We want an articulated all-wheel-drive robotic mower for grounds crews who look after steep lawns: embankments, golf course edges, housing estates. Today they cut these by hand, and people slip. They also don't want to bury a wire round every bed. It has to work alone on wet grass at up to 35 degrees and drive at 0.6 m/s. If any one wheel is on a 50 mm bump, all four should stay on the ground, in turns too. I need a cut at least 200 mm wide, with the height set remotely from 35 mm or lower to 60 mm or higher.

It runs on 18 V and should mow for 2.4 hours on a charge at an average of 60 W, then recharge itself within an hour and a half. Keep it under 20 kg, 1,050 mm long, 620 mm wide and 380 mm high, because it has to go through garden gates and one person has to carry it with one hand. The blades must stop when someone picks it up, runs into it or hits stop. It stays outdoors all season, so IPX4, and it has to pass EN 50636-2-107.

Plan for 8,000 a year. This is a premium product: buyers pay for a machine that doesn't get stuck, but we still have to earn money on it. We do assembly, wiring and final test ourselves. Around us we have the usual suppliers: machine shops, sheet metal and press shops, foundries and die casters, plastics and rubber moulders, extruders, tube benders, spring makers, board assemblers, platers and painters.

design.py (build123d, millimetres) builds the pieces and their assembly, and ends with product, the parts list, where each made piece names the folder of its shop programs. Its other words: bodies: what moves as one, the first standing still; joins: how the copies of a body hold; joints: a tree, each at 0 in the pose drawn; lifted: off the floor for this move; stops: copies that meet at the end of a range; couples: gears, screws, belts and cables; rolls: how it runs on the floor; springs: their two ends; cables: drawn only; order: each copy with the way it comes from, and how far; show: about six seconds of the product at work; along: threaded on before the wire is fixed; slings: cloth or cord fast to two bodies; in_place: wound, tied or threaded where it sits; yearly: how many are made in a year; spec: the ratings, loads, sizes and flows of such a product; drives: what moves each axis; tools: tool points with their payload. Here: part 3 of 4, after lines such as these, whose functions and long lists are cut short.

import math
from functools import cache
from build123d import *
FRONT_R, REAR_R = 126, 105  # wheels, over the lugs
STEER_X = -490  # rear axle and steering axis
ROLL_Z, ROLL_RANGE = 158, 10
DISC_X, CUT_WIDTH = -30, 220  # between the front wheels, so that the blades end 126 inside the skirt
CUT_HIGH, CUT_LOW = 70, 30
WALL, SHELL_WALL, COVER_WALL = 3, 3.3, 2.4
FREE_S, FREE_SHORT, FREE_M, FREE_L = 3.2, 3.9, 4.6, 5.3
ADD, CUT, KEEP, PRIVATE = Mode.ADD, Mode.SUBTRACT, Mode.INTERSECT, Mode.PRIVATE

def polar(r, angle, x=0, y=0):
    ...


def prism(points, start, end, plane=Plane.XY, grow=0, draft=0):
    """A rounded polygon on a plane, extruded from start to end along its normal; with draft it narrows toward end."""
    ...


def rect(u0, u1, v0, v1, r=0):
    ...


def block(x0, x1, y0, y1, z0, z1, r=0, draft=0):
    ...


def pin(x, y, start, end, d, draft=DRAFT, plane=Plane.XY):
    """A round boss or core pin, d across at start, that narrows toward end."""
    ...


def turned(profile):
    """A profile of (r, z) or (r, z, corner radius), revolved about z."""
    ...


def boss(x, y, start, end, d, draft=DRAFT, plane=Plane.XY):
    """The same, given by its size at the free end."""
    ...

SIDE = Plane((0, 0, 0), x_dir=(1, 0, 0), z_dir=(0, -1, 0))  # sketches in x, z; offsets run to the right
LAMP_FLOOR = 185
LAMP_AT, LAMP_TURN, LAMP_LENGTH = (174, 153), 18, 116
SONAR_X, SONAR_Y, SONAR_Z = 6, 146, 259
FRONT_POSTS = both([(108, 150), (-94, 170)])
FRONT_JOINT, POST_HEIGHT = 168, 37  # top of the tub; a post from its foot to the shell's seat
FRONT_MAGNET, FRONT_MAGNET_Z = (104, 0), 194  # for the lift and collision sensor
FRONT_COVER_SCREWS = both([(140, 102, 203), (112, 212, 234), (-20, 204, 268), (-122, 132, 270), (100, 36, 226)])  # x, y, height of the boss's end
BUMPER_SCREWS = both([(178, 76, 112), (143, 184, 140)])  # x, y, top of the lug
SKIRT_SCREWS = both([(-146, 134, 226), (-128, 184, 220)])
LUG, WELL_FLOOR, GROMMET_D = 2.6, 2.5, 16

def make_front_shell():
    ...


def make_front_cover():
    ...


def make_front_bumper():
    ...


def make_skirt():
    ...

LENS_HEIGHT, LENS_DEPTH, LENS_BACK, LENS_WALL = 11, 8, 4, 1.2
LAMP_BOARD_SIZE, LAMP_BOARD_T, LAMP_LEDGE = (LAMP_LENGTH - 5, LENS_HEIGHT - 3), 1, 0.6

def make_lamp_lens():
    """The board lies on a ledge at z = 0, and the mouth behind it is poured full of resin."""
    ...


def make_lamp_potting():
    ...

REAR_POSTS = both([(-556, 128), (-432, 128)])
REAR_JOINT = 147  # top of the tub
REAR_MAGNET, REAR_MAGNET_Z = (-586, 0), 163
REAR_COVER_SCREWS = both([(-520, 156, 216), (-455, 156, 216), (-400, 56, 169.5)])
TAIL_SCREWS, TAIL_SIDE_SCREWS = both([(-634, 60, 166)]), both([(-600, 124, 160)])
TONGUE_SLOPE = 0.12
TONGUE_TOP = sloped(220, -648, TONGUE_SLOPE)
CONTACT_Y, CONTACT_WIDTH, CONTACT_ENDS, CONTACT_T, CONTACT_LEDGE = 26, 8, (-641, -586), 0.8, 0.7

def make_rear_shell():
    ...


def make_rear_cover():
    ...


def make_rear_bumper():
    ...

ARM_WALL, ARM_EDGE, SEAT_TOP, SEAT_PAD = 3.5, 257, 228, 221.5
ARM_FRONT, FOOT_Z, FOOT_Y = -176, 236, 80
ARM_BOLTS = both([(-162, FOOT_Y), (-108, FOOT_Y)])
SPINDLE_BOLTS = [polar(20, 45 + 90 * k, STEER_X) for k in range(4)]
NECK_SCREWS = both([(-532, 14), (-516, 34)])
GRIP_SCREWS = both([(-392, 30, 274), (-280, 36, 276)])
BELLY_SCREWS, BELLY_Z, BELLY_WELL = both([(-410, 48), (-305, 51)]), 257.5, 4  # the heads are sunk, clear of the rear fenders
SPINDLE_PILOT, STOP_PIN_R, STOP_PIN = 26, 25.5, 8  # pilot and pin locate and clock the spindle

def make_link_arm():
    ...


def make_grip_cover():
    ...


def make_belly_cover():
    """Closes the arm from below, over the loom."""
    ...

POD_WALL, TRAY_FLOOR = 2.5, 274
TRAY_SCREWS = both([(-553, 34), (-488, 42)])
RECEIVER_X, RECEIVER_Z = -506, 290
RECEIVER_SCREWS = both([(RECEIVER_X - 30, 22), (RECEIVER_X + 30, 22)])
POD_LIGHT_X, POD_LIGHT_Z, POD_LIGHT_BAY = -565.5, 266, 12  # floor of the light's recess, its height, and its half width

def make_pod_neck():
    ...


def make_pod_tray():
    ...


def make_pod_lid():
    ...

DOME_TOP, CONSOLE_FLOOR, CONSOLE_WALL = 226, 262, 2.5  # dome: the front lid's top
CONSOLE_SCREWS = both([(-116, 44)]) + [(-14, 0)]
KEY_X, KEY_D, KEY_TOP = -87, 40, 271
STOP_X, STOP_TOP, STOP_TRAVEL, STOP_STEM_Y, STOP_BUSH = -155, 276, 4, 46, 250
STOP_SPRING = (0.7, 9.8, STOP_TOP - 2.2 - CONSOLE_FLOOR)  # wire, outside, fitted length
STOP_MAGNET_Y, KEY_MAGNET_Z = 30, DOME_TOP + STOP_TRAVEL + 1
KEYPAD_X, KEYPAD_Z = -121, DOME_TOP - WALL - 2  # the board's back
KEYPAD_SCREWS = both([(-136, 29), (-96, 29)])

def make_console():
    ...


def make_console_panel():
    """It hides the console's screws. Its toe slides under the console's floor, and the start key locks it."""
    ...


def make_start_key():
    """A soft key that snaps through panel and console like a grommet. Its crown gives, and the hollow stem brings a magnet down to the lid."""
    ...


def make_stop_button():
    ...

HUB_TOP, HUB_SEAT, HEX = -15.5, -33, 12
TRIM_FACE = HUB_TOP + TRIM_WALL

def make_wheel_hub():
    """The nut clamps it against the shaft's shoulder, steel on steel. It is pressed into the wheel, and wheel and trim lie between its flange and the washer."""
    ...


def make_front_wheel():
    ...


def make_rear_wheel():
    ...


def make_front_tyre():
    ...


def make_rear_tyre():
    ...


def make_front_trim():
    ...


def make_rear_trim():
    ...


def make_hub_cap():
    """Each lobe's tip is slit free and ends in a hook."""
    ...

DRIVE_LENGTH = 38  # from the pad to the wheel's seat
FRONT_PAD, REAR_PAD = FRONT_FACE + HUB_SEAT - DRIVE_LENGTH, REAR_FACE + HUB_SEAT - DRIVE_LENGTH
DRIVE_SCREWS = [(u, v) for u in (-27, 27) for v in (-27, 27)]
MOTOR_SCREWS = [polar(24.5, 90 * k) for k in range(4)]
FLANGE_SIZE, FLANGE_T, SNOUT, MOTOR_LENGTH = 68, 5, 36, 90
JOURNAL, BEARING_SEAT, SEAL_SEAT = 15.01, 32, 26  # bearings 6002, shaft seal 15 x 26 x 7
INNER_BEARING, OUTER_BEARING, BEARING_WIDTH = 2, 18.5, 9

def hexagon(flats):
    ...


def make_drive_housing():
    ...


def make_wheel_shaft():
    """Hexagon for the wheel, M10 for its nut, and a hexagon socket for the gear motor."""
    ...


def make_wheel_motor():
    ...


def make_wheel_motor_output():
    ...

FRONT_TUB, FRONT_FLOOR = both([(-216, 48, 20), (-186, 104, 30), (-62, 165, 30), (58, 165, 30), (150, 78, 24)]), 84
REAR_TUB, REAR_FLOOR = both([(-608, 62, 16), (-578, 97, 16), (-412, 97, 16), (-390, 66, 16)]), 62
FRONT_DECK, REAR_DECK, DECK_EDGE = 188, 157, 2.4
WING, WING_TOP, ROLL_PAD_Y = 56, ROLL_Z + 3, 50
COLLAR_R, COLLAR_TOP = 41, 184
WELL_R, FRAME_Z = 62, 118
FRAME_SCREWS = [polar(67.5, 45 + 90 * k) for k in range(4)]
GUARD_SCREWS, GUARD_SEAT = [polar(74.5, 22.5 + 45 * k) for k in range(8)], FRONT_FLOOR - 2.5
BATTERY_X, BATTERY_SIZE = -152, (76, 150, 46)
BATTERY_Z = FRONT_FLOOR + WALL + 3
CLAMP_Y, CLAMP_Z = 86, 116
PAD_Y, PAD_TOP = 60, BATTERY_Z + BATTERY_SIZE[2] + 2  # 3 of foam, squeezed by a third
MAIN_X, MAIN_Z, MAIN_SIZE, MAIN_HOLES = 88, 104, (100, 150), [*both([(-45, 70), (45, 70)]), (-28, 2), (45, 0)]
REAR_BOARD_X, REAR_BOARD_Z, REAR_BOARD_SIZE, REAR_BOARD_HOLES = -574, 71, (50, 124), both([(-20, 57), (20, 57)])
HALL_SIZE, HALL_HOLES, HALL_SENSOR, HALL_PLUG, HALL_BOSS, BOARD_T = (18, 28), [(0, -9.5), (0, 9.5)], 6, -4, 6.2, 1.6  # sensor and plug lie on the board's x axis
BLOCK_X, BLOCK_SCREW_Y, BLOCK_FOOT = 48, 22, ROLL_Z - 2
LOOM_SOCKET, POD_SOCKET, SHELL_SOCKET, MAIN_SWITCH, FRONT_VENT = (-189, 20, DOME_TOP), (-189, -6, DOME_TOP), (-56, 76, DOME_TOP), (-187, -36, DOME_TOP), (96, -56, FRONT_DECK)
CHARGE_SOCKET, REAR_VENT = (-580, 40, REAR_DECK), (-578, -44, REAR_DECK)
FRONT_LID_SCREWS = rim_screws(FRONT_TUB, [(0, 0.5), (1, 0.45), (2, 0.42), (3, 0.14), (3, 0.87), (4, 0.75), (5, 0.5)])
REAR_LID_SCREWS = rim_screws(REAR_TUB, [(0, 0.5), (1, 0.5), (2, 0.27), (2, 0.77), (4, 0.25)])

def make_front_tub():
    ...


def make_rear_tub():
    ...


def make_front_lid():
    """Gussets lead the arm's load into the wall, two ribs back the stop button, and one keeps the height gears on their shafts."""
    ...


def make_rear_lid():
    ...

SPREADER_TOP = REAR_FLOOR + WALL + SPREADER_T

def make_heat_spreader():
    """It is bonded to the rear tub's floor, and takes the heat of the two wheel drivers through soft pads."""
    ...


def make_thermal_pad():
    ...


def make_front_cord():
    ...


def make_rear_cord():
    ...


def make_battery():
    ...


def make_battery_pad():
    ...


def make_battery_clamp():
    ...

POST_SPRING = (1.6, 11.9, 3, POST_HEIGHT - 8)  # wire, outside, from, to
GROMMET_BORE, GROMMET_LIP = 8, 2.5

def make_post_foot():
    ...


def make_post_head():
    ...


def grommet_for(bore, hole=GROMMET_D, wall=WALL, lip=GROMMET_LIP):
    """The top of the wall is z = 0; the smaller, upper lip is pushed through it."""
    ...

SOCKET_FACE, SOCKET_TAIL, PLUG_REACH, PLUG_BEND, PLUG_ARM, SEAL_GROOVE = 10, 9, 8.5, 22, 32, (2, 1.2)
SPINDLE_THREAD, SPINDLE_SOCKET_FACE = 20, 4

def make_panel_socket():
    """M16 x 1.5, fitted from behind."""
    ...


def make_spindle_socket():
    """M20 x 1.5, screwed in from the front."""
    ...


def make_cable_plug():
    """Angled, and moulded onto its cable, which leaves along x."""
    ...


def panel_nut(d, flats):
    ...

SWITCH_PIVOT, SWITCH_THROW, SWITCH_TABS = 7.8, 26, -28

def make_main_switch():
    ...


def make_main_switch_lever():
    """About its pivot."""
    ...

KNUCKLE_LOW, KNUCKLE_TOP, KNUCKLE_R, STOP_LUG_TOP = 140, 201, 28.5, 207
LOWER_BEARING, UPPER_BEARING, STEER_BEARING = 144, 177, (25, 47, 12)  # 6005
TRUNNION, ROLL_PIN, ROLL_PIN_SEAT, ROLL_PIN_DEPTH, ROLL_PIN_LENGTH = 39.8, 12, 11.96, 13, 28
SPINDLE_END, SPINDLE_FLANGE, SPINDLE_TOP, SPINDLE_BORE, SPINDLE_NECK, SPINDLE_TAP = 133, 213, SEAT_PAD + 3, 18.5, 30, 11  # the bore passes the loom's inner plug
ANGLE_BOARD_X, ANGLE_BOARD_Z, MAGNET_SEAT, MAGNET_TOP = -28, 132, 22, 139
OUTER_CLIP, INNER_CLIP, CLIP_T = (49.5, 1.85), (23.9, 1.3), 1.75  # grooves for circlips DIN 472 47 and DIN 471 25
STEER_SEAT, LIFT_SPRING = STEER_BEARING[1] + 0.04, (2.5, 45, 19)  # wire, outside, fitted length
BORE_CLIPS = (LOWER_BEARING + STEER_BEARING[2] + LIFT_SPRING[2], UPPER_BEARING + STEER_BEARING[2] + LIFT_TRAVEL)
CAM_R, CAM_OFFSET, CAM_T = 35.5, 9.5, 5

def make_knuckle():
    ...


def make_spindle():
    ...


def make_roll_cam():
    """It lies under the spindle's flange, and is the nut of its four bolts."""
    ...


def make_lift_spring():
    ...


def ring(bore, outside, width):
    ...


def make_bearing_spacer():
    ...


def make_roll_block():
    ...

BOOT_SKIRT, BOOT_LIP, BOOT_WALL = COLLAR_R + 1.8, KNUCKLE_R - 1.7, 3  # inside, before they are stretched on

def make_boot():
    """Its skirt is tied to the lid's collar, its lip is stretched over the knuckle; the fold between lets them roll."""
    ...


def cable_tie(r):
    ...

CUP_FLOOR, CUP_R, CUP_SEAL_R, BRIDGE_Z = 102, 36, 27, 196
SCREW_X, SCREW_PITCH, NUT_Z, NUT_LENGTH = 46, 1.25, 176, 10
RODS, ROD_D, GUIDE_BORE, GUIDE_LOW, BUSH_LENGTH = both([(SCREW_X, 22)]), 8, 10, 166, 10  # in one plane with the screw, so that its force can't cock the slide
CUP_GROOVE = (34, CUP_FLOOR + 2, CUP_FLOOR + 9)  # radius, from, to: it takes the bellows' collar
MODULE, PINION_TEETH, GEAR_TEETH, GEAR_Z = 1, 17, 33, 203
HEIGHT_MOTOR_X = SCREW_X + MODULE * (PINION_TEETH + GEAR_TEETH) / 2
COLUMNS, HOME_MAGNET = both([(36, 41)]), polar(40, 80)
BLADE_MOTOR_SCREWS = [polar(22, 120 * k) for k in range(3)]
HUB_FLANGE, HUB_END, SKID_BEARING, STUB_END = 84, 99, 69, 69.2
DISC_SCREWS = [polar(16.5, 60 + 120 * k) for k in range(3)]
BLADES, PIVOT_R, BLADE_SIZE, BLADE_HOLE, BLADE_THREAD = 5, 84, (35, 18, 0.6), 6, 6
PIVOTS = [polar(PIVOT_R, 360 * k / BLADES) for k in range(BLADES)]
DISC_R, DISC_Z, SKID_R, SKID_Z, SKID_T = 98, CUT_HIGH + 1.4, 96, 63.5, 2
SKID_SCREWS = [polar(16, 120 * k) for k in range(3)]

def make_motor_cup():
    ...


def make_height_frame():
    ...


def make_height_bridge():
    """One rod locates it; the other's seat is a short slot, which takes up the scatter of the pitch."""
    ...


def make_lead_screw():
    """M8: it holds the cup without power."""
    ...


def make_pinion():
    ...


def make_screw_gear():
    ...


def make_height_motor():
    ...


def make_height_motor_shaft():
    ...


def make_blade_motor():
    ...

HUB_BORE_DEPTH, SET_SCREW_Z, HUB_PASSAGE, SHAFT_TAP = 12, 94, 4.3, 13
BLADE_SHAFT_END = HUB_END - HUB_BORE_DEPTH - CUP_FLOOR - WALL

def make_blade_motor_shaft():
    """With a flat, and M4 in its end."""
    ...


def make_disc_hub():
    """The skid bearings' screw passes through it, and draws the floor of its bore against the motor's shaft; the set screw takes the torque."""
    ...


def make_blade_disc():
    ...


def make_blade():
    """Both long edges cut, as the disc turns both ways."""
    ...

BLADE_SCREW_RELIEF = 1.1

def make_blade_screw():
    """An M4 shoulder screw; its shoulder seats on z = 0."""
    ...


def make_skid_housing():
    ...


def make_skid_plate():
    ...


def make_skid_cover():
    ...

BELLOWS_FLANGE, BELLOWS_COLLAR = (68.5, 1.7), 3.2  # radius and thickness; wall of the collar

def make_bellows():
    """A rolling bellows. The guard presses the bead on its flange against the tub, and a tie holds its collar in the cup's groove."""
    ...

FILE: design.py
def make_disc_guard():
    r, top, (edge, thick) = CUT_WIDTH / 2 + 5, FRONT_FLOOR, BELLOWS_FLANGE
    with BuildPart() as guard:
        add(turned([(WELL_R - 1, top - thick), (edge + 0.4, top - thick), (edge + 0.6, top), (r + 2.4, top, 4), (r + 3, CUT_HIGH + 3), (r + 0.4, CUT_HIGH + 3), (r - 0.1, top - 2.6, 1.5),
                    (edge + 14, top - 2.6), (edge + 11.5, top - 4.6), (WELL_R - 1, top - 4.6)]))
        add([hole for x, y in GUARD_SCREWS for hole in (pin(x, y, top + 1, top - 4, FREE_M, 0), boss(x, y, top - 6, GUARD_SEAT, 8.4, 3))], mode=CUT)
    return guard.part


# ---------------------------------------------------------------- boards, sensors and contacts
KEYPAD_SIZE = (84, 74)
KEYPAD_HOLES = [(x - KEYPAD_X, y) for x, y in KEYPAD_SCREWS]
MAIN_SOCKETS = {"battery": (-40, 50), "switch": (-21, 65), "loom": (-40, 24.5), "blade": (-40, -22), "height": (-40, -48), "right wheel": (2, -66), "left wheel": (2, 66),
                "keypad": (42, -20), "home": (30, 68), "lift": (42, 20), "shell": (42, -48), "pod": (42, 48)}
REAR_SOCKETS = {"loom": (19, 1.5), "right wheel": (0, -56), "left wheel": (0, 56), "angle": (-21, -21), "lift": (-21, -8), "charge": (-19, 14)}
KEYPAD_SOCKET, DRIVER_BACK = (8, 0), 17  # a motor's driver stands behind its plug
GROUND_PLANE, ANTENNA_LEAD = rect(-52, 52, -46, 46, 14), -36
GROUND_HOLES = [(x - RECEIVER_X, y, FREE_S) for x, y in RECEIVER_SCREWS] + [(ANTENNA_LEAD, 0, 8)]


def board(size, holes, thick=BOARD_T):
    with BuildPart() as pcb:
        with BuildSketch():
            Rectangle(*size)
            for at in holes:
                with Locations(at):
                    Circle(FREE_S / 2, mode=CUT)
        extrude(amount=thick)
    return pcb.part


def make_main_board():
    return board(MAIN_SIZE, MAIN_HOLES)


def make_rear_board():
    return board(REAR_BOARD_SIZE, REAR_BOARD_HOLES)


def make_keypad_board():
    return board(KEYPAD_SIZE, KEYPAD_HOLES)


def make_hall_board():
    return board(HALL_SIZE, HALL_HOLES)


def make_lamp_board():
    return board(LAMP_BOARD_SIZE, [], LAMP_BOARD_T)


def make_ground_plane():
    with BuildPart() as plane:
        add(prism(GROUND_PLANE, 0, 1))
        add([pin(x, y, -1, 2, d, 0) for x, y, d in GROUND_HOLES], mode=CUT)
    return plane.part


def make_antenna():
    with BuildPart() as antenna:
        add([block(-22, 22, -22, 22, 0, 6, 4), block(-18, 18, -18, 18, 6, 11, 4)])
    return antenna.part


def make_receiver():
    with BuildPart() as receiver:
        add(block(-20, 20, -25, 25, -7, 0, 2))
    return receiver.part


def make_pod_light():
    with BuildPart() as light:
        add(turned([(0, -9), (4, -9), (4, 0), (5.2, 0), (4.6, 1.6, 0.6), (0, 1.9)]))
    return light.part


def make_sonar():
    with BuildPart() as sonar:
        add(prism(rect(-11, 11, -6, 6, 3), -12, 0))
        add(pin(0, 0, 1, -0.8, 10, 0), mode=CUT)
    return sonar.part


CONTACT_BEND, CONTACT_LEG = 1.6, 9


def contact_top(x):
    return TONGUE_TOP.origin.Z + (x - TONGUE_TOP.origin.X) * TONGUE_SLOPE + (CONTACT_T - CONTACT_LEDGE) * math.hypot(1, TONGUE_SLOPE)


def make_charging_contact():
    """A strip whose two ends are bent down through the tongue; one takes the charging lead."""
    (a, b), t, r = CONTACT_ENDS, CONTACT_T, CONTACT_BEND
    drop = t * math.hypot(1, TONGUE_SLOPE)
    side = [(a - t / 2, contact_top(a) - CONTACT_LEG), (a - t / 2, contact_top(a - t / 2), r + t), (b + t / 2, contact_top(b + t / 2), r + t), (b + t / 2, contact_top(b) - CONTACT_LEG),
            (b - t / 2, contact_top(b) - CONTACT_LEG), (b - t / 2, contact_top(b - t / 2) - drop, r), (a + t / 2, contact_top(a + t / 2) - drop, r), (a + t / 2, contact_top(a) - CONTACT_LEG)]
    with BuildPart() as contact:
        add(prism(side, -CONTACT_WIDTH / 2, CONTACT_WIDTH / 2, SIDE))
    return contact.part


# ---------------------------------------------------------------- standard parts
def pan_screw(d, length, head, high, point=0.0):
    with BuildPart() as screw:
        add(turned([(0, -length), (d / 2 - (0.4 * d if point else 0.1 * d), -length), (d / 2, (point or 0.12 * d) - length), (d / 2, 0), (head / 2, 0), (head / 2, high * 0.55), (head * 0.32, high), (0, high)]))
        add(prism(hexagon(0.62 * d), high * 0.4, high + 1), mode=CUT)
    return screw.part


def tapping_screw(d, length):
    return pan_screw(d, length, 1.9 * d, 0.83 * d, 0.8 * d)


def cap_screw(d, length):
    with BuildPart() as screw:
        add([pin(0, 0, -length, 0, d, 0), pin(0, 0, 0, d, {3: 5.5, 5: 8.5, 6: 10}[d], 0)])
        add(prism(hexagon({3: 2.5, 5: 4, 6: 5}[d]), d / 2, d + 1), mode=CUT)
    return screw.part


def make_lock_nut():
    with BuildPart() as nut:
        add([prism(hexagon(16), 0, 8.4), pin(0, 0, 8.4, 11.4, 15, 20)])
        add(pin(0, 0, -1, 12, 10, 0), mode=CUT)
    return nut.part


def bearing_rings(bore, outside, width):
    between = bore + 0.32 * (outside - bore)
    return ring(bore, between, width), ring(between + 0.1, outside, width)


def circlip(bore, outside, thick):
    with BuildPart() as clip:
        add(ring(bore, outside, thick))
        add(block(0, outside, -2, 2, -1, 3), mode=CUT)
    return clip.part


def rod(d, start, end):
    with BuildPart() as rod:
        add(pin(0, 0, start, end, d, 0))
    return rod.part


def button_screw(d, length):
    with BuildPart() as screw:
        add(turned([(0, -length), (0.39 * d, -length), (d / 2, 0.12 * d - length), (d / 2, 0), (0.95 * d, 0), (0.95 * d, 0.3), (0.75 * d, 0.36 * d, d / 2), (0.39 * d, 0.55 * d), (0, 0.55 * d)]))
        add(prism(hexagon(2.5), 0.9, d), mode=CUT)
    return screw.part


def insert(d, length):
    with BuildPart() as insert:
        add(pin(0, 0, -length, 0, d + 1, 0))
        add(pin(0, 0, -length - 1, 1, d, 0), mode=CUT)
    return insert.part


def make_roll_pad():
    with BuildPart() as pad:
        add(turned([(0, -3), (4.2, -3), (5, 0), (0, 0)]))
    return pad.part


def make_post_spring():
    wire_d, outside, start, end = POST_SPRING
    return ring(outside - 2 * wire_d, outside, end - start)


def make_stop_spring():
    wire_d, outside, fitted = STOP_SPRING
    return ring(outside - 2 * wire_d, outside, fitted)


def make_roll_bush():
    with BuildPart() as bush:
        add(turned([(6.02, -1), (10, -1), (10, 0), (7, 0), (7, 14), (6.02, 14)]))
    return bush.part


def shaft_seal(bore, outside):
    """7 wide, with its open side on z = 0."""
    r, rim = bore / 2, outside / 2
    with BuildPart() as seal:
        add(turned([(r, 0.5), (r + 1.2, 0.5), (r + 2, 5.5), (rim - 1.5, 5.5), (rim - 1.5, 0), (rim, 0), (rim, 7), (r + 0.3, 7), (r, 3)]))
    return seal.part


def o_ring(r, cord=2):
    with BuildPart() as o_ring:
        Torus(r, cord / 2)
    return o_ring.part


# ---------------------------------------------------------------- places
DOWN = Rot(180, 0, 0)  # a screw driven from below
AT_DISC, AT_STEER = Pos(DISC_X, 0, 0), Pos(STEER_X, 0, 0)
AXLES = [(x, side, pad, z) for x, pad, z in ((0, FRONT_PAD, FRONT_R), (STEER_X, REAR_PAD, REAR_R)) for side in (-1, 1)]
DRIVES = [Pos(x, side * pad, z) * Rot(0, 0, 90 + 90 * side) * Rot(90, 0, 0) for x, side, pad, z in AXLES]
WHEELS = [at * Pos(0, 0, DRIVE_LENGTH - HUB_SEAT) for at in DRIVES]

POSTS = [Pos(x, y, z) for places, z in ((FRONT_POSTS, FRONT_JOINT), (REAR_POSTS, REAR_JOINT)) for x, y in places]
LAMPS = [Plane((LAMP_AT[0], side * LAMP_AT[1], LAMP_FLOOR + LENS_HEIGHT / 2), x_dir=(*polar(1, 90 + side * LAMP_TURN), 0), z_dir=(*polar(1, side * LAMP_TURN), 0)).location for side in (-1, 1)]
TRUNNIONS = [Plane((STEER_X, 0, ROLL_Z), x_dir=(0, end, 0), z_dir=(end, 0, 0)).location for end in (-1, 1)]
UNDER_LID = Pos(HALL_SENSOR, 0, -WALL - HALL_BOSS) * Rot(0, 180, 0)  # a Hall board, with its sensor under the magnet
HALLS = [Pos(*FRONT_MAGNET, FRONT_DECK) * UNDER_LID, AT_DISC * Pos(HOME_MAGNET[0] - HALL_SENSOR, HOME_MAGNET[1], BRIDGE_Z + WALL + HALL_BOSS),
         Pos(*REAR_MAGNET, REAR_DECK) * UNDER_LID, AT_STEER * Pos(ANGLE_BOARD_X, 0, ANGLE_BOARD_Z + BOARD_T) * DOWN]
KEYPAD = Pos(KEYPAD_X, 0, KEYPAD_Z) * DOWN
SOCKETS = {name: Pos(x, y, z - WALL) for name, (x, y, z) in (("Loom", LOOM_SOCKET), ("Pod", POD_SOCKET), ("Shell", SHELL_SOCKET), ("Charge", CHARGE_SOCKET))}
PLUGS = {name: at * Pos(0, 0, SOCKET_FACE - PLUG_REACH) * Rot(0, 0, turn) for (name, at), turn in zip(SOCKETS.items(), (195, 180, 0, 180))}
SPINDLE_PLUG = AT_STEER * Pos(0, 0, SPINDLE_TOP + SPINDLE_SOCKET_FACE - PLUG_REACH)
SWITCH = Pos(*MAIN_SWITCH[:2], DOME_TOP - WALL)
SEAL_Z, SONAR_FACE, SMALL_CORD = 28.4, SONAR_X + 6, 1.5
IN_GROOVE = SMALL_CORD / 2 - SEAL_GROOVE[1]


def each(name, first, last=None):
    """The names of copies 1 to first, or first to last."""
    return [f"{name}-{k}" for k in (range(first, last + 1) if last else range(1, first + 1))]


def put(copies, way=(0, 0, 1), travel=30):
    return {"put": [copies] if isinstance(copies, str) else copies, "from": list(way), "travel": travel}


def group(name, first, *steps):
    return {"group": name, "steps": [{"put": [first]}, *steps]}


if __name__ == "__main__":
    screw_xs, screw_s, screw_m, screw_l = tapping_screw(2.9, 8), tapping_screw(2.9, 9.5), tapping_screw(4.2, 13), tapping_screw(4.8, 16)
    screw_m3, screw_m4, washer_m4, grommet = cap_screw(3, 8), button_screw(4, 8), ring(4.3, 9, 0.8), grommet_for(GROMMET_BORE)
    housing, wheel_shaft, gear_motor, gear_output = make_drive_housing(), make_wheel_shaft(), make_wheel_motor(), make_wheel_motor_output()
    front_wheel, rear_wheel, front_trim, rear_trim, hub_cap = make_front_wheel(), make_rear_wheel(), make_front_trim(), make_rear_trim(), make_hub_cap()
    front_tyre, rear_tyre, socket, plug = make_front_tyre(), make_rear_tyre(), make_panel_socket(), make_cable_plug()
    wheel_bearing, steer_bearing, skid_bearing = bearing_rings(15, BEARING_SEAT, BEARING_WIDTH), bearing_rings(*STEER_BEARING), bearing_rings(8, 16, 5)
    assembly = Compound(children=[
        Pos(0, 0, 0) * make_front_tub(),  # Front tub-1
        Pos(0, 0, FRONT_JOINT - 1) * make_front_cord(),  # Front cord-1
        Pos(0, 0, 0) * make_front_lid(),  # Front lid-1
        Pos(0, 0, 0) * make_rear_tub(),  # Rear tub-1
        Pos(0, 0, REAR_JOINT - 1) * make_rear_cord(),  # Rear cord-1
        Pos(0, 0, 0) * make_rear_lid(),  # Rear lid-1
        *[Pos(x, y, FRONT_JOINT + WALL) * screw_m for x, y in FRONT_LID_SCREWS],  # Front lid screw
        *[Pos(x, y, REAR_JOINT + WALL) * screw_m for x, y in REAR_LID_SCREWS],  # Rear lid screw
        SOCKETS["Loom"] * socket,  # Loom socket-1
        SOCKETS["Pod"] * socket,  # Pod socket-1
        SOCKETS["Shell"] * socket,  # Shell socket-1
        SOCKETS["Charge"] * socket,  # Charge socket-1
        *[at * Pos(0, 0, IN_GROOVE) * o_ring(8.75, SMALL_CORD) for at in SOCKETS.values()],  # Socket O-ring
        *[at * Pos(0, 0, WALL) * panel_nut(16, 19) for at in SOCKETS.values()],  # Socket nut
        *[at * plug for at in (PLUGS["Loom"], SPINDLE_PLUG)],  # Loom plug
        PLUGS["Pod"] * plug,  # Pod plug-1
        PLUGS["Shell"] * plug,  # Shell plug-1
        PLUGS["Charge"] * plug,  # Charge plug-1
        SWITCH * make_main_switch(),  # Main switch-1
        SWITCH * Pos(0, 0, SWITCH_PIVOT) * Rot(-SWITCH_THROW / 2, 0, 0) * make_main_switch_lever(),  # Main switch lever-1
        SWITCH * Pos(0, 0, IN_GROOVE) * o_ring(6.75, SMALL_CORD),  # Switch O-ring-1
        SWITCH * Pos(0, 0, WALL) * panel_nut(12, 14),  # Switch nut-1
        *[Pos(at) * rod(29, 0, 0.3) for at in (FRONT_VENT, REAR_VENT)],  # Vent
        Pos(BATTERY_X, 0, BATTERY_Z) * make_battery(),  # Battery-1
        Pos(BATTERY_X, 0, CLAMP_Z) * make_battery_clamp(),  # Battery clamp-1
        *[Pos(BATTERY_X, y, PAD_TOP) * make_battery_pad() for y in (-PAD_Y, PAD_Y)],  # Battery pad
        *[Pos(BATTERY_X, y, CLAMP_Z + WALL) * screw_m for y in (-CLAMP_Y, CLAMP_Y)],  # Clamp screw
        Pos(MAIN_X, 0, MAIN_Z) * make_main_board(),  # Main board-1
        *[Pos(MAIN_X + x, y, MAIN_Z + BOARD_T) * screw_s for x, y in MAIN_HOLES],  # Main board screw
        Pos(REAR_BOARD_X, 0, REAR_BOARD_Z) * make_rear_board(),  # Rear board-1
        *[Pos(REAR_BOARD_X + x, y, REAR_BOARD_Z + BOARD_T) * screw_xs for x, y in REAR_BOARD_HOLES],  # Rear board screw
        Pos(0, 0, REAR_FLOOR + WALL) * make_heat_spreader(),  # Heat spreader-1
        *[Pos(REAR_BOARD_X, side * (REAR_SOCKETS["left wheel"][1] - DRIVER_BACK), SPREADER_TOP) * make_thermal_pad() for side in (-1, 1)],  # Thermal pad
        *[at * make_hall_board() for at in HALLS],  # Hall board
        *[at * Pos(x, y, BOARD_T) * screw_xs for at in HALLS for x, y in HALL_HOLES],  # Hall board screw
        *[at * housing for at in DRIVES],  # Drive housing
        *[at * Pos(0, 0, -0.5) * o_ring(30) for at in DRIVES],  # Drive O-ring
        *[at * Pos(x, y, FLANGE_T) * screw_l for at in DRIVES for x, y in DRIVE_SCREWS],  # Drive screw
        *[at * gear_motor for at in DRIVES],  # Wheel motor
        *[at * gear_output for at in DRIVES],  # Wheel motor output
        *[at * Pos(x, y, -3) * DOWN * screw_m3 for at in DRIVES for x, y in MOTOR_SCREWS],  # Wheel motor screw
        *[at * wheel_shaft for at in DRIVES],  # Wheel shaft
        *[at * Pos(0, 0, z) * wheel_bearing[0] for at in DRIVES for z in (INNER_BEARING, OUTER_BEARING)],  # Wheel bearing inner
        *[at * Pos(0, 0, z) * wheel_bearing[1] for at in DRIVES for z in (INNER_BEARING, OUTER_BEARING)],  # Wheel bearing outer
        *[at * Pos(0, 0, SEAL_Z) * shaft_seal(15, SEAL_SEAT) for at in DRIVES],  # Shaft seal
        *[at * front_wheel for at in WHEELS[:2]],  # Front wheel
        *[at * rear_wheel for at in WHEELS[2:]],  # Rear wheel
        *[at * front_tyre for at in WHEELS[:2]],  # Front tyre
        *[at * rear_tyre for at in WHEELS[2:]],  # Rear tyre
        *[at * front_trim for at in WHEELS[:2]],  # Front trim
        *[at * rear_trim for at in WHEELS[2:]],  # Rear trim
        *[at * make_wheel_hub() for at in WHEELS],  # Wheel hub
        *[at * Pos(0, 0, TRIM_FACE) * ring(10.5, 30, 2.5) for at in WHEELS],  # Wheel washer
        *[at * Pos(0, 0, TRIM_FACE + 2.5) * make_lock_nut() for at in WHEELS],  # Wheel nut
        *[at * hub_cap for at in WHEELS],  # Hub cap
        AT_DISC * make_height_frame(),  # Height frame-1
        *[AT_DISC * Pos(x, y, FRAME_Z + WALL) * screw_m for x, y in FRAME_SCREWS],  # Frame screw
        *[AT_DISC * Pos(x, y, FRAME_Z + 2) * rod(ROD_D, 0, 80) for x, y in RODS],  # Guide rod
        *[AT_DISC * Pos(x, y, z) * ring(ROD_D + 0.06, GUIDE_BORE, BUSH_LENGTH) for z in (GUIDE_LOW + 0.6, BRIDGE_Z - 0.6 - BUSH_LENGTH) for x, y in RODS],  # Guide bush
        AT_DISC * make_height_bridge(),  # Height bridge-1
        *[AT_DISC * Pos(x, y, BRIDGE_Z + WALL) * screw_m for x, y in COLUMNS],  # Bridge screw
        AT_DISC * Pos(HEIGHT_MOTOR_X, 0, BRIDGE_Z) * make_height_motor(),  # Height motor-1
        AT_DISC * Pos(HEIGHT_MOTOR_X, 0, BRIDGE_Z) * make_height_motor_shaft(),  # Height motor shaft-1
        *[AT_DISC * Pos(HEIGHT_MOTOR_X, y, BRIDGE_Z + WALL) * screw_m3 for y in (-8.5, 8.5)],  # Height motor screw
        AT_DISC * Pos(HEIGHT_MOTOR_X, 0, GEAR_Z) * make_pinion(),  # Pinion-1
        AT_DISC * Pos(SCREW_X, 0, GEAR_Z) * make_screw_gear(),  # Screw gear-1
        AT_DISC * Pos(SCREW_X, 0, 0) * make_lead_screw(),  # Lead screw-1
        AT_DISC * Pos(SCREW_X, 0, NUT_Z) * DOWN * insert(8, NUT_LENGTH),  # Height nut-1
        AT_DISC * make_motor_cup(),  # Motor cup-1
        AT_DISC * Pos(*HOME_MAGNET, BRIDGE_Z - 3) * rod(6, 0, 3),  # Home magnet-1
        AT_DISC * Pos(0, 0, CUP_FLOOR + WALL - 0.5) * o_ring(CUP_SEAL_R),  # Cup O-ring-1
        AT_DISC * Pos(0, 0, CUP_FLOOR + WALL) * make_blade_motor(),  # Blade motor-1
        AT_DISC * Pos(0, 0, CUP_FLOOR + WALL) * make_blade_motor_shaft(),  # Blade motor shaft-1
        *[AT_DISC * Pos(x, y, CUP_FLOOR) * DOWN * screw_m4 for x, y in BLADE_MOTOR_SCREWS],  # Blade motor screw
        AT_DISC * make_bellows(),  # Bellows-1
        AT_DISC * Pos(0, 0, CUP_GROOVE[1] + 0.6) * cable_tie(CUP_GROOVE[0] + BELLOWS_COLLAR - 0.1),  # Bellows tie-1
        AT_DISC * make_disc_guard(),  # Disc guard-1
        *[AT_DISC * Pos(x, y, GUARD_SEAT) * DOWN * screw_m for x, y in GUARD_SCREWS],  # Guard screw
        AT_DISC * make_disc_hub(),  # Disc hub-1
        AT_DISC * Pos(9.4, 0, SET_SCREW_Z) * Rot(0, 90, 0) * rod(4, -6, 0),  # Hub set screw-1
        AT_DISC * make_blade_disc(),  # Blade disc-1
        *[AT_DISC * Pos(x, y, HUB_FLANGE - 3) * DOWN * screw_m4 for x, y in DISC_SCREWS],  # Disc screw
        *[AT_DISC * Pos(x, y, DISC_Z) * DOWN * insert(4, BLADE_THREAD) for x, y in PIVOTS],  # Blade insert
        *[AT_DISC * Pos(x, y, DISC_Z) * make_blade_screw() for x, y in PIVOTS],  # Blade screw
        *[AT_DISC * Rot(0, 0, 360 * k / BLADES) * Pos(PIVOT_R, 0, CUT_HIGH) * make_blade() for k in range(BLADES)],  # Blade
        *[AT_DISC * Pos(0, 0, SKID_BEARING + z) * skid_bearing[0] for z in (0, 5)],  # Skid bearing inner
        *[AT_DISC * Pos(0, 0, SKID_BEARING + z) * skid_bearing[1] for z in (0, 5)],  # Skid bearing outer
        AT_DISC * Pos(0, 0, SKID_BEARING - 0.8) * washer_m4,  # Skid washer-1
        AT_DISC * Pos(0, 0, SKID_BEARING - 0.8) * DOWN * button_screw(4, 30),  # Skid bearing screw-1
        AT_DISC * make_skid_housing(),  # Skid housing-1
        AT_DISC * Pos(0, 0, SKID_Z) * make_skid_plate(),  # Skid plate-1
        AT_DISC * make_skid_cover(),  # Skid cover-1
        *[AT_DISC * Pos(x, y, SKID_Z - 2) * DOWN * tapping_screw(2.9, 13) for x, y in SKID_SCREWS],  # Skid screw
        *[at * make_post_foot() for at in POSTS],  # Post foot
        *[at * Pos(0, 0, -3.5) * DOWN * screw_m for at in POSTS],  # Post screw
        *[at * Pos(0, 0, POST_SPRING[2]) * make_post_spring() for at in POSTS],  # Post spring
        *[at * make_post_head() for at in POSTS],  # Post head
        *[at * Pos(0, 0, POST_HEIGHT) * grommet for at in POSTS],  # Shell grommet
        Pos(0, 0, 0) * make_front_shell(),  # Front shell-1
        Pos(0, 0, 0) * make_front_cover(),  # Front cover-1
        *[Pos(x, y, z - WELL_FLOOR) * DOWN * screw_m for x, y, z in FRONT_COVER_SCREWS],  # Front cover screw
        Pos(0, 0, 0) * make_front_bumper(),  # Front bumper-1
        *[Pos(x, y, z - LUG) * DOWN * screw_m for x, y, z in BUMPER_SCREWS],  # Front bumper screw
        Pos(0, 0, 0) * make_skirt(),  # Skirt-1
        *[Pos(x, y, z - LUG) * DOWN * screw_m for x, y, z in SKIRT_SCREWS],  # Skirt screw
        *[at * make_lamp_lens() for at in LAMPS],  # Lamp lens
        *[at * Pos(0, 0, -LAMP_BOARD_T) * make_lamp_board() for at in LAMPS],  # Lamp board
        *[at * make_lamp_potting() for at in LAMPS],  # Lamp potting
        *[Plane((SONAR_FACE, y, SONAR_Z), x_dir=(0, 1, 0), z_dir=(1, 0, 0)).location * make_sonar() for y in (-SONAR_Y, SONAR_Y)],  # Sonar
        *[Pos(*at, z) * rod(10, 0, 3) for at, z in ((FRONT_MAGNET, FRONT_MAGNET_Z), (REAR_MAGNET, REAR_MAGNET_Z))],  # Lift magnet
        Pos(0, 0, 0) * make_rear_shell(),  # Rear shell-1
        Pos(0, 0, 0) * make_rear_cover(),  # Rear cover-1
        *[Pos(x, y, z - WELL_FLOOR) * DOWN * tapping_screw(3.5, 9.5) for x, y, z in REAR_COVER_SCREWS],  # Rear cover screw
        Pos(0, 0, 0) * make_rear_bumper(),  # Rear bumper-1
        *[Pos(x, y, z - LUG) * DOWN * screw_m for x, y, z in TAIL_SCREWS + TAIL_SIDE_SCREWS],  # Rear bumper screw
        *[Pos(0, y, 0) * make_charging_contact() for y in (-CONTACT_Y, CONTACT_Y)],  # Charging contact
        Pos(0, 0, 0) * make_link_arm(),  # Link arm-1
        *[Pos(x, y, FOOT_Z) * insert(6, 10) for x, y in ARM_BOLTS],  # Arm insert
        *[Pos(x, y, FOOT_Z + 4) * cap_screw(6, 12) for x, y in ARM_BOLTS],  # Arm bolt
        Pos(0, 0, 0) * make_grip_cover(),  # Grip cover-1
        *[Pos(x, y, z - WELL_FLOOR) * DOWN * screw_m for x, y, z in GRIP_SCREWS],  # Grip screw
        Pos(0, 0, 0) * make_belly_cover(),  # Belly cover-1
        *[Pos(x, y, BELLY_Z + BELLY_WELL - WELL_FLOOR) * DOWN * screw_m for x, y in BELLY_SCREWS],  # Belly screw
        Pos(0, 0, 0) * make_console(),  # Console-1
        *[Pos(x, y, DOME_TOP + 12.5) * screw_m for x, y in CONSOLE_SCREWS],  # Console screw
        Pos(0, 0, 0) * make_console_panel(),  # Console panel-1
        Pos(KEY_X, 0, CONSOLE_FLOOR) * make_start_key(),  # Start key-1
        Pos(KEY_X, 0, KEY_MAGNET_Z) * rod(6, 0, 3),  # Key magnet-1
        KEYPAD * make_keypad_board(),  # Keypad board-1
        *[KEYPAD * Pos(x, y, BOARD_T) * screw_xs for x, y in KEYPAD_HOLES],  # Keypad screw
        Pos(STOP_X, 0, STOP_TOP) * make_stop_button(),  # Stop button-1
        *[Pos(STOP_X, y, KEY_MAGNET_Z) * rod(10, 0, 3) for y in (-STOP_MAGNET_Y, STOP_MAGNET_Y)],  # Stop magnet
        *[Pos(STOP_X, y, CONSOLE_FLOOR) * make_stop_spring() for y in (-STOP_STEM_Y, STOP_STEM_Y)],  # Stop spring
        *[Pos(STOP_X, y, STOP_BUSH - 0.8) * washer_m4 for y in (-STOP_STEM_Y, STOP_STEM_Y)],  # Stop washer
        *[Pos(STOP_X, y, STOP_BUSH - 0.8) * DOWN * screw_m for y in (-STOP_STEM_Y, STOP_STEM_Y)],  # Stop screw
        Pos(0, 0, 0) * make_pod_neck(),  # Pod neck-1
        *[Pos(x, y, SEAT_TOP + POD_WALL) * screw_m for x, y in NECK_SCREWS],  # Neck screw
        Pos(POD_LIGHT_X, 0, POD_LIGHT_Z) * Rot(0, -90, 0) * make_pod_light(),  # Pod light-1
        Pos(0, 0, 0) * make_pod_tray(),  # Pod tray-1
        *[Pos(x, y, TRAY_FLOOR + POD_WALL) * screw_m for x, y in TRAY_SCREWS],  # Tray screw
        Pos(RECEIVER_X, 0, RECEIVER_Z) * make_ground_plane(),  # Ground plane-1
        *[Pos(x, y, RECEIVER_Z + 1) * screw_s for x, y in RECEIVER_SCREWS],  # Ground plane screw
        Pos(RECEIVER_X, 0, RECEIVER_Z) * make_receiver(),  # Receiver-1
        Pos(RECEIVER_X, 0, RECEIVER_Z + 1) * make_antenna(),  # Antenna-1
        Pos(RECEIVER_X + ANTENNA_LEAD, 0, RECEIVER_Z + 1) * grommet_for(5, hole=8, wall=1, lip=1.5),  # Antenna grommet-1
        Pos(0, 0, 0) * make_pod_lid(),  # Pod lid-1
        AT_STEER * make_spindle(),  # Spindle-1
        AT_STEER * Pos(0, 0, SPINDLE_TOP) * make_spindle_socket(),  # Spindle socket-1
        AT_STEER * Pos(0, 0, SPINDLE_TOP - IN_GROOVE) * o_ring(10.75, SMALL_CORD),  # Spindle O-ring-1
        AT_STEER * Pos(0, 0, SPINDLE_FLANGE - CAM_T) * make_roll_cam(),  # Roll cam-1
        *[Pos(x, y, SEAT_TOP - 0.5) * cap_screw(5, 20) for x, y in SPINDLE_BOLTS],  # Spindle bolt
        AT_STEER * Pos(STOP_PIN_R, 0, KNUCKLE_TOP + 0.5) * rod(STOP_PIN, 0, 24),  # Stop pin-1
        *[AT_STEER * Pos(0, 0, z) * steer_bearing[0] for z in (LOWER_BEARING, UPPER_BEARING)],  # Steering bearing inner
        *[AT_STEER * Pos(0, 0, z) * steer_bearing[1] for z in (LOWER_BEARING, UPPER_BEARING)],  # Steering bearing outer
        AT_STEER * Pos(0, 0, LOWER_BEARING + STEER_BEARING[2]) * make_bearing_spacer(),  # Bearing spacer-1
        AT_STEER * Pos(0, 0, LOWER_BEARING - 1.2) * circlip(INNER_CLIP[0], 29.9, 1.2),  # Shaft circlip-1
        *[AT_STEER * Pos(0, 0, z) * circlip(40.7, OUTER_CLIP[0], CLIP_T) for z in BORE_CLIPS],  # Bore circlip
        AT_STEER * Pos(0, 0, LOWER_BEARING + STEER_BEARING[2]) * make_lift_spring(),  # Lift spring-1
        AT_STEER * Pos(0, 0, KNUCKLE_TOP - 7) * shaft_seal(SPINDLE_NECK, STEER_SEAT),  # Steering seal-1
        AT_STEER * Pos(0, 0, MAGNET_TOP - 5) * ring(MAGNET_SEAT + 0.05, 34, 5),  # Angle magnet-1
        AT_STEER * make_knuckle(),  # Knuckle-1
        *[at * Pos(0, 0, TRUNNION - ROLL_PIN_DEPTH) * rod(ROLL_PIN, 0, ROLL_PIN_LENGTH) for at in TRUNNIONS],  # Roll pin
        *[AT_STEER * Pos(0, y, WING_TOP) * DOWN * make_roll_pad() for y in (-ROLL_PAD_Y, ROLL_PAD_Y)],  # Roll pad
        *[at * Pos(0, 0, BLOCK_X - 7) * make_roll_bush() for at in TRUNNIONS],  # Roll bush
        *[at * Pos(0, 0, BLOCK_X) * make_roll_block() for at in TRUNNIONS],  # Roll block
        *[AT_STEER * Pos(x, y, ROLL_Z + 2) * screw_l for x in (-BLOCK_X, BLOCK_X) for y in (-BLOCK_SCREW_Y, BLOCK_SCREW_Y)],  # Block screw
        AT_STEER * make_boot(),  # Boot-1
        AT_STEER * Pos(0, 0, COLLAR_TOP - 5.5) * cable_tie(BOOT_SKIRT + BOOT_WALL - 0.1),  # Boot tie-1
    ])


# ---------------------------------------------------------------- the product
def made(name, material, finish, **words):
    return {name: {"folder": name.lower().replace(" ", "_"), "material": material, "finish": finish, **words}}


def bought(item, *names, **words):
    return {name: {"bought": item, **words} for name in names}


def thread(male, d, pitch, start, end):
    return {"male": male, "d": d, "pitch": pitch, "from": list(start), "to": list(end)}


def hinge(name, on, at, axis, **words):
    return {"name": name, "type": "hinge", "on": on, "moves": name, "at": list(at), "axis": list(axis), **words}


def cable(d, body, *points, finish="black rubber"):
    """Points are (x, y, z), with a heading as a fourth item where it matters; a body's name changes the body that carries the points after it."""
    through, spots = [], [p for p in points if not isinstance(p, str)]
    for p in points:
        if isinstance(p, str):
            body = p
            continue
        before, here, after = (Vector(*spots[k][:3]) for k in (max(len(through) - 1, 0), len(through), min(len(through) + 1, len(spots) - 1)))
        way = Vector(p[3]) if len(p) > 3 else (here - before).normalized() + (after - here).normalized()
        through.append([body, [round(v, 1) for v in here], [round(v, 2) for v in way.normalized()]])
    return {"d": d, "finish": finish, "through": through}


def main_socket(name):
    x, y = MAIN_SOCKETS[name]
    return MAIN_X + x, y, MAIN_Z + BOARD_T + 1, UP


def rear_socket(name, way=(0, 0, 1)):
    x, y = REAR_SOCKETS[name]
    return REAR_BOARD_X + x, y, REAR_BOARD_Z + BOARD_T + 1, way


def spot(at, place, way):
    """A point and a heading, given in a placed piece's own axes."""
    point = (at * Pos(place)).position
    return *point, tuple((at * Pos(place) * Pos(way)).position - point)


def plug_tail(at, u=0, v=0, way=(1, 0, 0)):
    return spot(at, (PLUG_ARM, u, PLUG_BEND + v), way)


def socket_tail(name):
    return spot(SOCKETS[name], (0, 0, -SOCKET_TAIL), UP)


def hall_plug(k):
    return spot(HALLS[k - 1], (HALL_PLUG, 0, BOARD_T + 1), BELOW)


def lamp_lead(side):
    return (126, side * 126, 196), (156, side * 147, 190), spot(LAMPS[side > 0], (0, 0, -LAMP_BOARD_T), UP)


def sonar_lead(side):
    return (4, side * 114, 220), (-14, side * 138, 222), (-26, side * SONAR_Y, 240, UP), (-26, side * SONAR_Y, 248, UP), (-12, side * SONAR_Y, SONAR_Z + 2, AHEAD), (0, side * SONAR_Y, SONAR_Z + 2, AHEAD)


UP, BELOW, AHEAD, BEHIND = (0, 0, 1), (0, 0, -1), (1, 0, 0), (-1, 0, 0)
GREY, DARK, BLACK, ORANGE, LIGHT = "#58595b plastic", "#38393b plastic", "#1e1e20 plastic", "#ff6d0a plastic", "#b4b5b7 plastic"
WHEEL_NAMES = ["right front wheel", "left front wheel", "right rear wheel", "left rear wheel"]
RIMS, TYRES, TRIMS = (each(f"Front {part}", 2) + each(f"Rear {part}", 2) for part in ("wheel", "tyre", "trim"))
BLADE_NAMES = [f"blade {k}" for k in range(1, BLADES + 1)]
CODINGS = {"Loom": "Y, 4 poles 6 A and 4 poles 0.5 A", "Pod": "A, 4 poles 4 A", "Shell": "A, 8 poles 2 A", "Charge": "T, 4 poles 12 A"}  # no plug fits another's socket


def drive_parts(k):
    return [f"Drive housing-{k}", f"Drive O-ring-{k}", f"Wheel motor-{k}", f"Shaft seal-{k}", *each("Drive screw", 4 * k - 3, 4 * k), *each("Wheel motor screw", 4 * k - 3, 4 * k), *each("Wheel bearing outer", 2 * k - 1, 2 * k)]


def drive_steps(k):
    side = AXLES[k - 1][1]
    out, inside = (0, side, 0), (0, -side, 0)
    bearing = lambda n: [f"Wheel bearing inner-{n}", f"Wheel bearing outer-{n}"]
    return [group(f"drive {k}", f"Drive housing-{k}",
                  group(f"shaft {k}", f"Wheel shaft-{k}", put(bearing(2 * k), out, 55), put(bearing(2 * k - 1), inside, 15)), put(f"@shaft {k}", inside, 75),
                  put(f"Shaft seal-{k}", out, 45), put([f"Wheel motor-{k}", f"Wheel motor output-{k}"], inside), put(each("Wheel motor screw", 4 * k - 3, 4 * k), inside, 100)),
            put(f"Drive O-ring-{k}", out, 10), put(f"@drive {k}", out, 100), put(each("Drive screw", 4 * k - 3, 4 * k), out)]


def wheel_steps(k):
    out = (0, AXLES[k - 1][1], 0)
    moulding = group(f"wheel {k}", RIMS[k - 1], put(TYRES[k - 1], out, 40), put(f"Wheel hub-{k}", (0, -out[1], 0)))  # the tread is moulded over the wheel, not put on
    return [moulding, *(put(copy, out, 70) for copy in (f"@wheel {k}", TRIMS[k - 1], f"Wheel washer-{k}", f"Wheel nut-{k}", f"Hub cap-{k}"))]


def post_steps(first, last):
    return [put(each("Post foot", first, last)), put(each("Post screw", first, last), BELOW), put(each("Post spring", first, last)), put(each("Post head", first, last))]


def socket_parts(name):
    k = list(SOCKETS).index(name) + 1
    return f"{name} socket-1", f"Socket O-ring-{k}", f"Socket nut-{k}"


def socket_steps(name):
    socket, seal, nut = socket_parts(name)
    return [group(f"{name} socket", socket, put(seal)), put(f"@{name} socket", BELOW), put(nut)]


def hall_steps(k, way):
    return [put(f"Hall board-{k}", way), put(each("Hall board screw", 2 * k - 1, 2 * k), way)]


product = {
    "name": "Articulated all-wheel-drive robotic mower",
    "yearly": 8000,
    "pieces": {
        **made("Front shell", "ASA", GREY), **made("Front cover", "ASA", ORANGE), **made("Front bumper", "ASA", DARK), **made("Skirt", "ASA", DARK),
        **made("Rear shell", "ASA", GREY), **made("Rear cover", "ASA", ORANGE), **made("Rear bumper", "ASA", DARK),
        **made("Link arm", "aluminium A380", "#8e9092 paint"), **made("Grip cover", "ASA", GREY), **made("Belly cover", "ASA", BLACK),
        **made("Console", "ASA", GREY), **made("Console panel", "PC", BLACK), **made("Start key", "TPE", DARK), **made("Stop button", "ASA", ORANGE),
        **made("Pod neck", "ASA", BLACK), **made("Pod tray", "ASA", DARK), **made("Pod lid", "ASA", GREY), **made("Lamp lens", "PC", "clear"),

        **made("Front wheel", "PP-GF30", BLACK), **made("Rear wheel", "PP-GF30", BLACK), **made("Front tyre", "TPE", "black rubber"), **made("Rear tyre", "TPE", "black rubber"),
        **made("Front trim", "ASA", LIGHT), **made("Rear trim", "ASA", LIGHT), **made("Hub cap", "ASA", GREY), **made("Wheel hub", "sintered stainless steel", "stainless steel"),
        **made("Front tub", "PA6-GF30", BLACK), **made("Front lid", "PA6-GF30", BLACK), **made("Rear tub", "PA6-GF30", BLACK), **made("Rear lid", "PA6-GF30", BLACK), **made("Battery clamp", "ASA", BLACK),
        **made("Drive housing", "aluminium A380", "aluminium"), **made("Wheel shaft", "stainless steel 303", "stainless steel"),
        **made("Height frame", "PA6-GF30", BLACK), **made("Height bridge", "PA6-GF30", BLACK), **made("Motor cup", "PA6-GF30", BLACK),
        **made("Pinion", "acetal (POM)", "white plastic"), **made("Screw gear", "acetal (POM)", "white plastic"), **made("Lead screw", "stainless steel 303", "stainless steel"),
        **made("Bellows", "rubber EPDM", "black rubber"), **made("Disc guard", "ASA", BLACK), **made("Disc hub", "aluminium 6061-T6", "aluminium"), **made("Blade disc", "PA6-GF30", BLACK),
        **made("Blade", "stainless steel 420", "stainless steel"), **made("Blade screw", "cold-heading steel C10C", "zinc steel", threads=[thread(True, 4, 0.7, (0, 0, BLADE_SCREW_RELIEF), (0, 0, BLADE_THREAD))]),
        **made("Skid housing", "PA6-GF30", BLACK), **made("Skid plate", "aluminium 5052-H32", "aluminium"), **made("Skid cover", "PA6", BLACK),
        **made("Post foot", "PA6", BLACK), **made("Post spring", "stainless steel 304", "stainless steel"), **made("Post head", "PA6", BLACK), **made("Stop spring", "stainless steel 304", "stainless steel"),
        **made("Spindle", "stainless steel 303", "stainless steel", threads=[thread(False, SPINDLE_THREAD, 1.5, (0, 0, SPINDLE_TOP), (0, 0, SPINDLE_TOP - SPINDLE_TAP))]),
        **made("Roll cam", "mild steel S235", "black paint", threads=[thread(False, 5, 0.8, (x - STEER_X, y, 0), (x - STEER_X, y, CAM_T)) for x, y in SPINDLE_BOLTS]),
        **made("Bearing spacer", "aluminium 6061-T6", "aluminium"), **made("Knuckle", "aluminium A380", "aluminium"),
        **made("Roll block", "PA6-GF30", BLACK), **made("Boot", "rubber EPDM", "black rubber"), **made("Lift spring", "stainless steel 304", "stainless steel"),
        **made("Charging contact", "phosphor bronze", "nickel"), **made("Ground plane", "aluminium 5052-H32", "aluminium"), **made("Heat spreader", "aluminium 5052-H32", "aluminium"),
        **made("Main board", "FR4", "green plastic"), **made("Rear board", "FR4", "green plastic"), **made("Keypad board", "FR4", "green plastic"),
        **made("Hall board", "FR4", "green plastic"), **made("Lamp board", "FR4", "white plastic"),
        **bought("lithium-ion battery pack 18 V 8 Ah with protection and thermistor", "Battery", material="ABS", finish="blue plastic", grams=1100),
        **bought("brushless planetary gear motor 42 mm, 18 V 40 W, 100:1, with Hall sensors", "Wheel motor", material="steel", finish="steel", grams=640),
        **bought("brushless planetary gear motor 42 mm, 18 V 40 W, 100:1, with Hall sensors", "Wheel motor output", material="steel", finish="steel", grams=13),
        **bought("sealed brushless motor 60 mm, 18 V 40 W, 2500 rpm, with Hall sensors", "Blade motor", material="steel", finish="blackened steel", grams=620,
                 threads=[thread(False, 4, 0.7, (x, y, 0), (x, y, 7)) for x, y in BLADE_MOTOR_SCREWS]),
        **bought("sealed brushless motor 60 mm, 18 V 40 W, 2500 rpm, with Hall sensors", "Blade motor shaft", material="steel", finish="steel", grams=20,
                 threads=[thread(False, 4, 0.7, (0, 0, BLADE_SHAFT_END), (0, 0, BLADE_SHAFT_END + SHAFT_TAP))]),
        **bought("DC gear motor 25 mm, 18 V 3 W, 190 rpm, with encoder", "Height motor", material="steel", finish="steel", grams=95,
                 threads=[thread(False, 3, 0.5, (0, y, 0), (0, y, -6)) for y in (-8.5, 8.5)]),
        **bought("DC gear motor 25 mm, 18 V 3 W, 190 rpm, with encoder", "Height motor shaft", material="steel", finish="steel", grams=2),
        **bought("sealed ultrasonic sensor 5 V, 40 kHz", "Sonar", material="ABS", finish=BLACK, grams=8),
        **bought("potted RTK satellite receiver module 5 V 1 W with cellular modem", "Receiver", material="steel", finish="steel", grams=30),
        **bought("dual-band satellite patch antenna 44 x 44, self-adhesive", "Antenna", material="ceramic", finish="#d8d2c0 plastic", grams=65),
        **bought("LED indicator 8 mm, 5 V 20 mA", "Pod light", material="PC", finish="clear", grams=2),
        **bought("EPDM sealing cord 4 mm, 1160 long", "Front cord", material="rubber EPDM", finish="black rubber", grams=17),
        **bought("EPDM sealing cord 4 mm, 770 long", "Rear cord", material="rubber EPDM", finish="black rubber", grams=11),
        **bought("rubber grommet for a 16 mm hole, 16 x 8, 3 mm panel", "Shell grommet", material="rubber EPDM", finish="black rubber", grams=2),
        **{f"{name} socket": {"bought": f"sealed panel socket M12 {coding}, rear mount M16, with leads", "material": "brass", "finish": "nickel", "grams": 14,
                              "threads": [thread(True, 16, 1.5, (0, 0, 0), (0, 0, SOCKET_FACE)), thread(False, 12, 1, (0, 0, SOCKET_FACE), (0, 0, SOCKET_FACE - 9))]} for name, coding in CODINGS.items()},
        **{f"{name} plug": {"bought": f"angled plug M12 {coding}, moulded on its cable", "material": "PA6", "finish": BLACK, "grams": 12,
                            "threads": [thread(True, 12, 1, (0, 0, 0), (0, 0, PLUG_REACH))]} for name, coding in CODINGS.items()},
        **bought(f"sealed panel socket M12 {CODINGS['Loom']}, front mount M20, with leads", "Spindle socket", material="brass", finish="nickel", grams=18,
                 threads=[thread(True, SPINDLE_THREAD, 1.5, (0, 0, 0), (0, 0, -8)), thread(False, 12, 1, (0, 0, SPINDLE_SOCKET_FACE), (0, 0, SPINDLE_SOCKET_FACE - 9))]),
        **bought("panel nut M16 x 1.5, 19 across flats", "Socket nut", material="brass", finish="nickel", grams=3, threads=[thread(False, 16, 1.5, (0, 0, 0), (0, 0, 3))]),
        **bought("sealed toggle switch M12, on-off, 25 A 28 V DC, IP68", "Main switch", material="PA6", finish=BLACK, grams=25, threads=[thread(True, 12, 1, (0, 0, 0), (0, 0, 12))]),
        **bought("sealed toggle switch M12, on-off, 25 A 28 V DC, IP68", "Main switch lever", material="brass", finish="nickel", grams=5.5),
        **bought("panel nut M12 x 1, 14 across flats", "Switch nut", material="brass", finish="nickel", grams=1.5, threads=[thread(False, 12, 1, (0, 0, 0), (0, 0, 3))]),
        **bought("vent membrane 29 mm on a self-adhesive polyester ring, IP67", "Vent", material="PET", finish="white plastic", grams=0.2),
        **bought("two-part polyurethane potting resin", "Lamp potting", material="resin", finish=BLACK, grams=4),
        **bought("silicone thermal gap pad 30 x 20 x 5, 5 W/mK", "Thermal pad", material="silicone", finish="grey rubber", grams=9),
        **bought("wrapped composite bush 8 x 10 x 10", "Guide bush", material="mild steel strip with sintered bronze and PTFE lining", finish="tin-plated steel", grams=2.1),
        **bought("large or penny washer ISO7093 M10, 30 x 2.5, zinc steel", "Wheel washer", material="steel", finish="zinc steel", grams=12.2),
        **bought("rotary shaft seal 30 x 47 x 7, type A, nbr", "Steering seal", material="rubber", finish="black rubber", grams=15.8),
        **bought("self-adhesive foam pad 20 x 20 x 3", "Battery pad", material="foam", finish="black rubber", grams=0.2),
        **bought("rubber grommet 8/5 for 1 mm sheet", "Antenna grommet", material="rubber EPDM", finish="black rubber", grams=0.4),
        **bought("rotary shaft seal 15 x 26 x 7, type A, nbr", "Shaft seal", material="rubber", finish="black rubber", grams=5.5),
        **bought("dry-running plastic bush 12/14 x 15 with a 20 flange", "Roll bush", material="filled pa6 with solid lubricant", finish="dark grey plastic", grams=1.1),
        **bought("shaft circlip DIN 471 25 x 1.2, groove 23.9 x 1.3", "Shaft circlip", material="spring steel", finish="blackened spring steel", grams=1.8, flexible=True),
        **bought("bore circlip DIN 472 47 x 1.75, groove 49.5 x 1.85", "Bore circlip", material="spring steel", finish="blackened spring steel", grams=6.5, flexible=True),
        **bought("nylon tie 4.8 wide, 330 long", "Boot tie", "Bellows tie", material="PA6", finish=BLACK, grams=2, flexible=True),
        **bought("ring magnet 34 x 22 x 5, magnetised across, neodymium", "Angle magnet", material="neodymium", finish="nickel", grams=20),
        **bought("ball bearing 6002-2RS, 15 x 32 x 9", "Wheel bearing inner", "Wheel bearing outer", material="steel", finish="steel", grams=15),
        **bought("ball bearing 6005-2RS, 25 x 47 x 12", "Steering bearing inner", "Steering bearing outer", material="steel", finish="steel", grams=40),
        **bought("ball bearing 688-2RS, 8 x 16 x 5", "Skid bearing inner", "Skid bearing outer", material="steel", finish="steel", grams=2),
        **bought("ORING 58x2", "Drive O-ring"), **bought("ORING 52x2", "Cup O-ring"), **bought("ORING 16x1.5", "Socket O-ring"), **bought("ORING 20x1.5", "Spindle O-ring"), **bought("ORING 12x1.5", "Switch O-ring"), **bought("FOOT 10x3", "Roll pad"),
        **bought("MAGNET 10x3", "Lift magnet", "Stop magnet"), **bought("MAGNET 6x3", "Home magnet", "Key magnet"), **bought("ISO2338 8x80", "Guide rod"), **bought("ISO2338 8x24", "Stop pin"), **bought("ISO2338 12x28", "Roll pin"),
        **bought("INSERT M4x6", "Blade insert"), **bought("INSERT M6x10", "Arm insert"), **bought("INSERT M8x10", "Height nut"), **bought("ISO7040 M10", "Wheel nut"),
        **bought("ISO7089 M4", "Skid washer", "Stop washer"), **bought("ISO4026 M4x6", "Hub set screw"),
        **bought("ISO4762 M3x8", "Wheel motor screw", "Height motor screw"), **bought("ISO4762 M5x20", "Spindle bolt"), **bought("ISO4762 M6x12", "Arm bolt"),
        **bought("ISO7380 M4x8", "Blade motor screw", "Disc screw"), **bought("ISO7380 M4x30", "Skid bearing screw"), **bought("TAPPING 2.9x8", "Hall board screw", "Rear board screw", "Keypad screw"), **bought("TAPPING 3.5x9.5", "Rear cover screw"),
        **bought("TAPPING 2.9x9.5", "Main board screw", "Ground plane screw"), **bought("TAPPING 2.9x13", "Skid screw"), **bought("TAPPING 4.8x16", "Drive screw", "Block screw"),
        **bought("TAPPING 4.2x13", "Front lid screw", "Rear lid screw", "Clamp screw", "Frame screw", "Bridge screw", "Guard screw", "Post screw", "Front cover screw", "Front bumper screw", "Skirt screw",
                 "Rear bumper screw", "Grip screw", "Belly screw", "Console screw", "Stop screw", "Neck screw", "Tray screw"),
    },
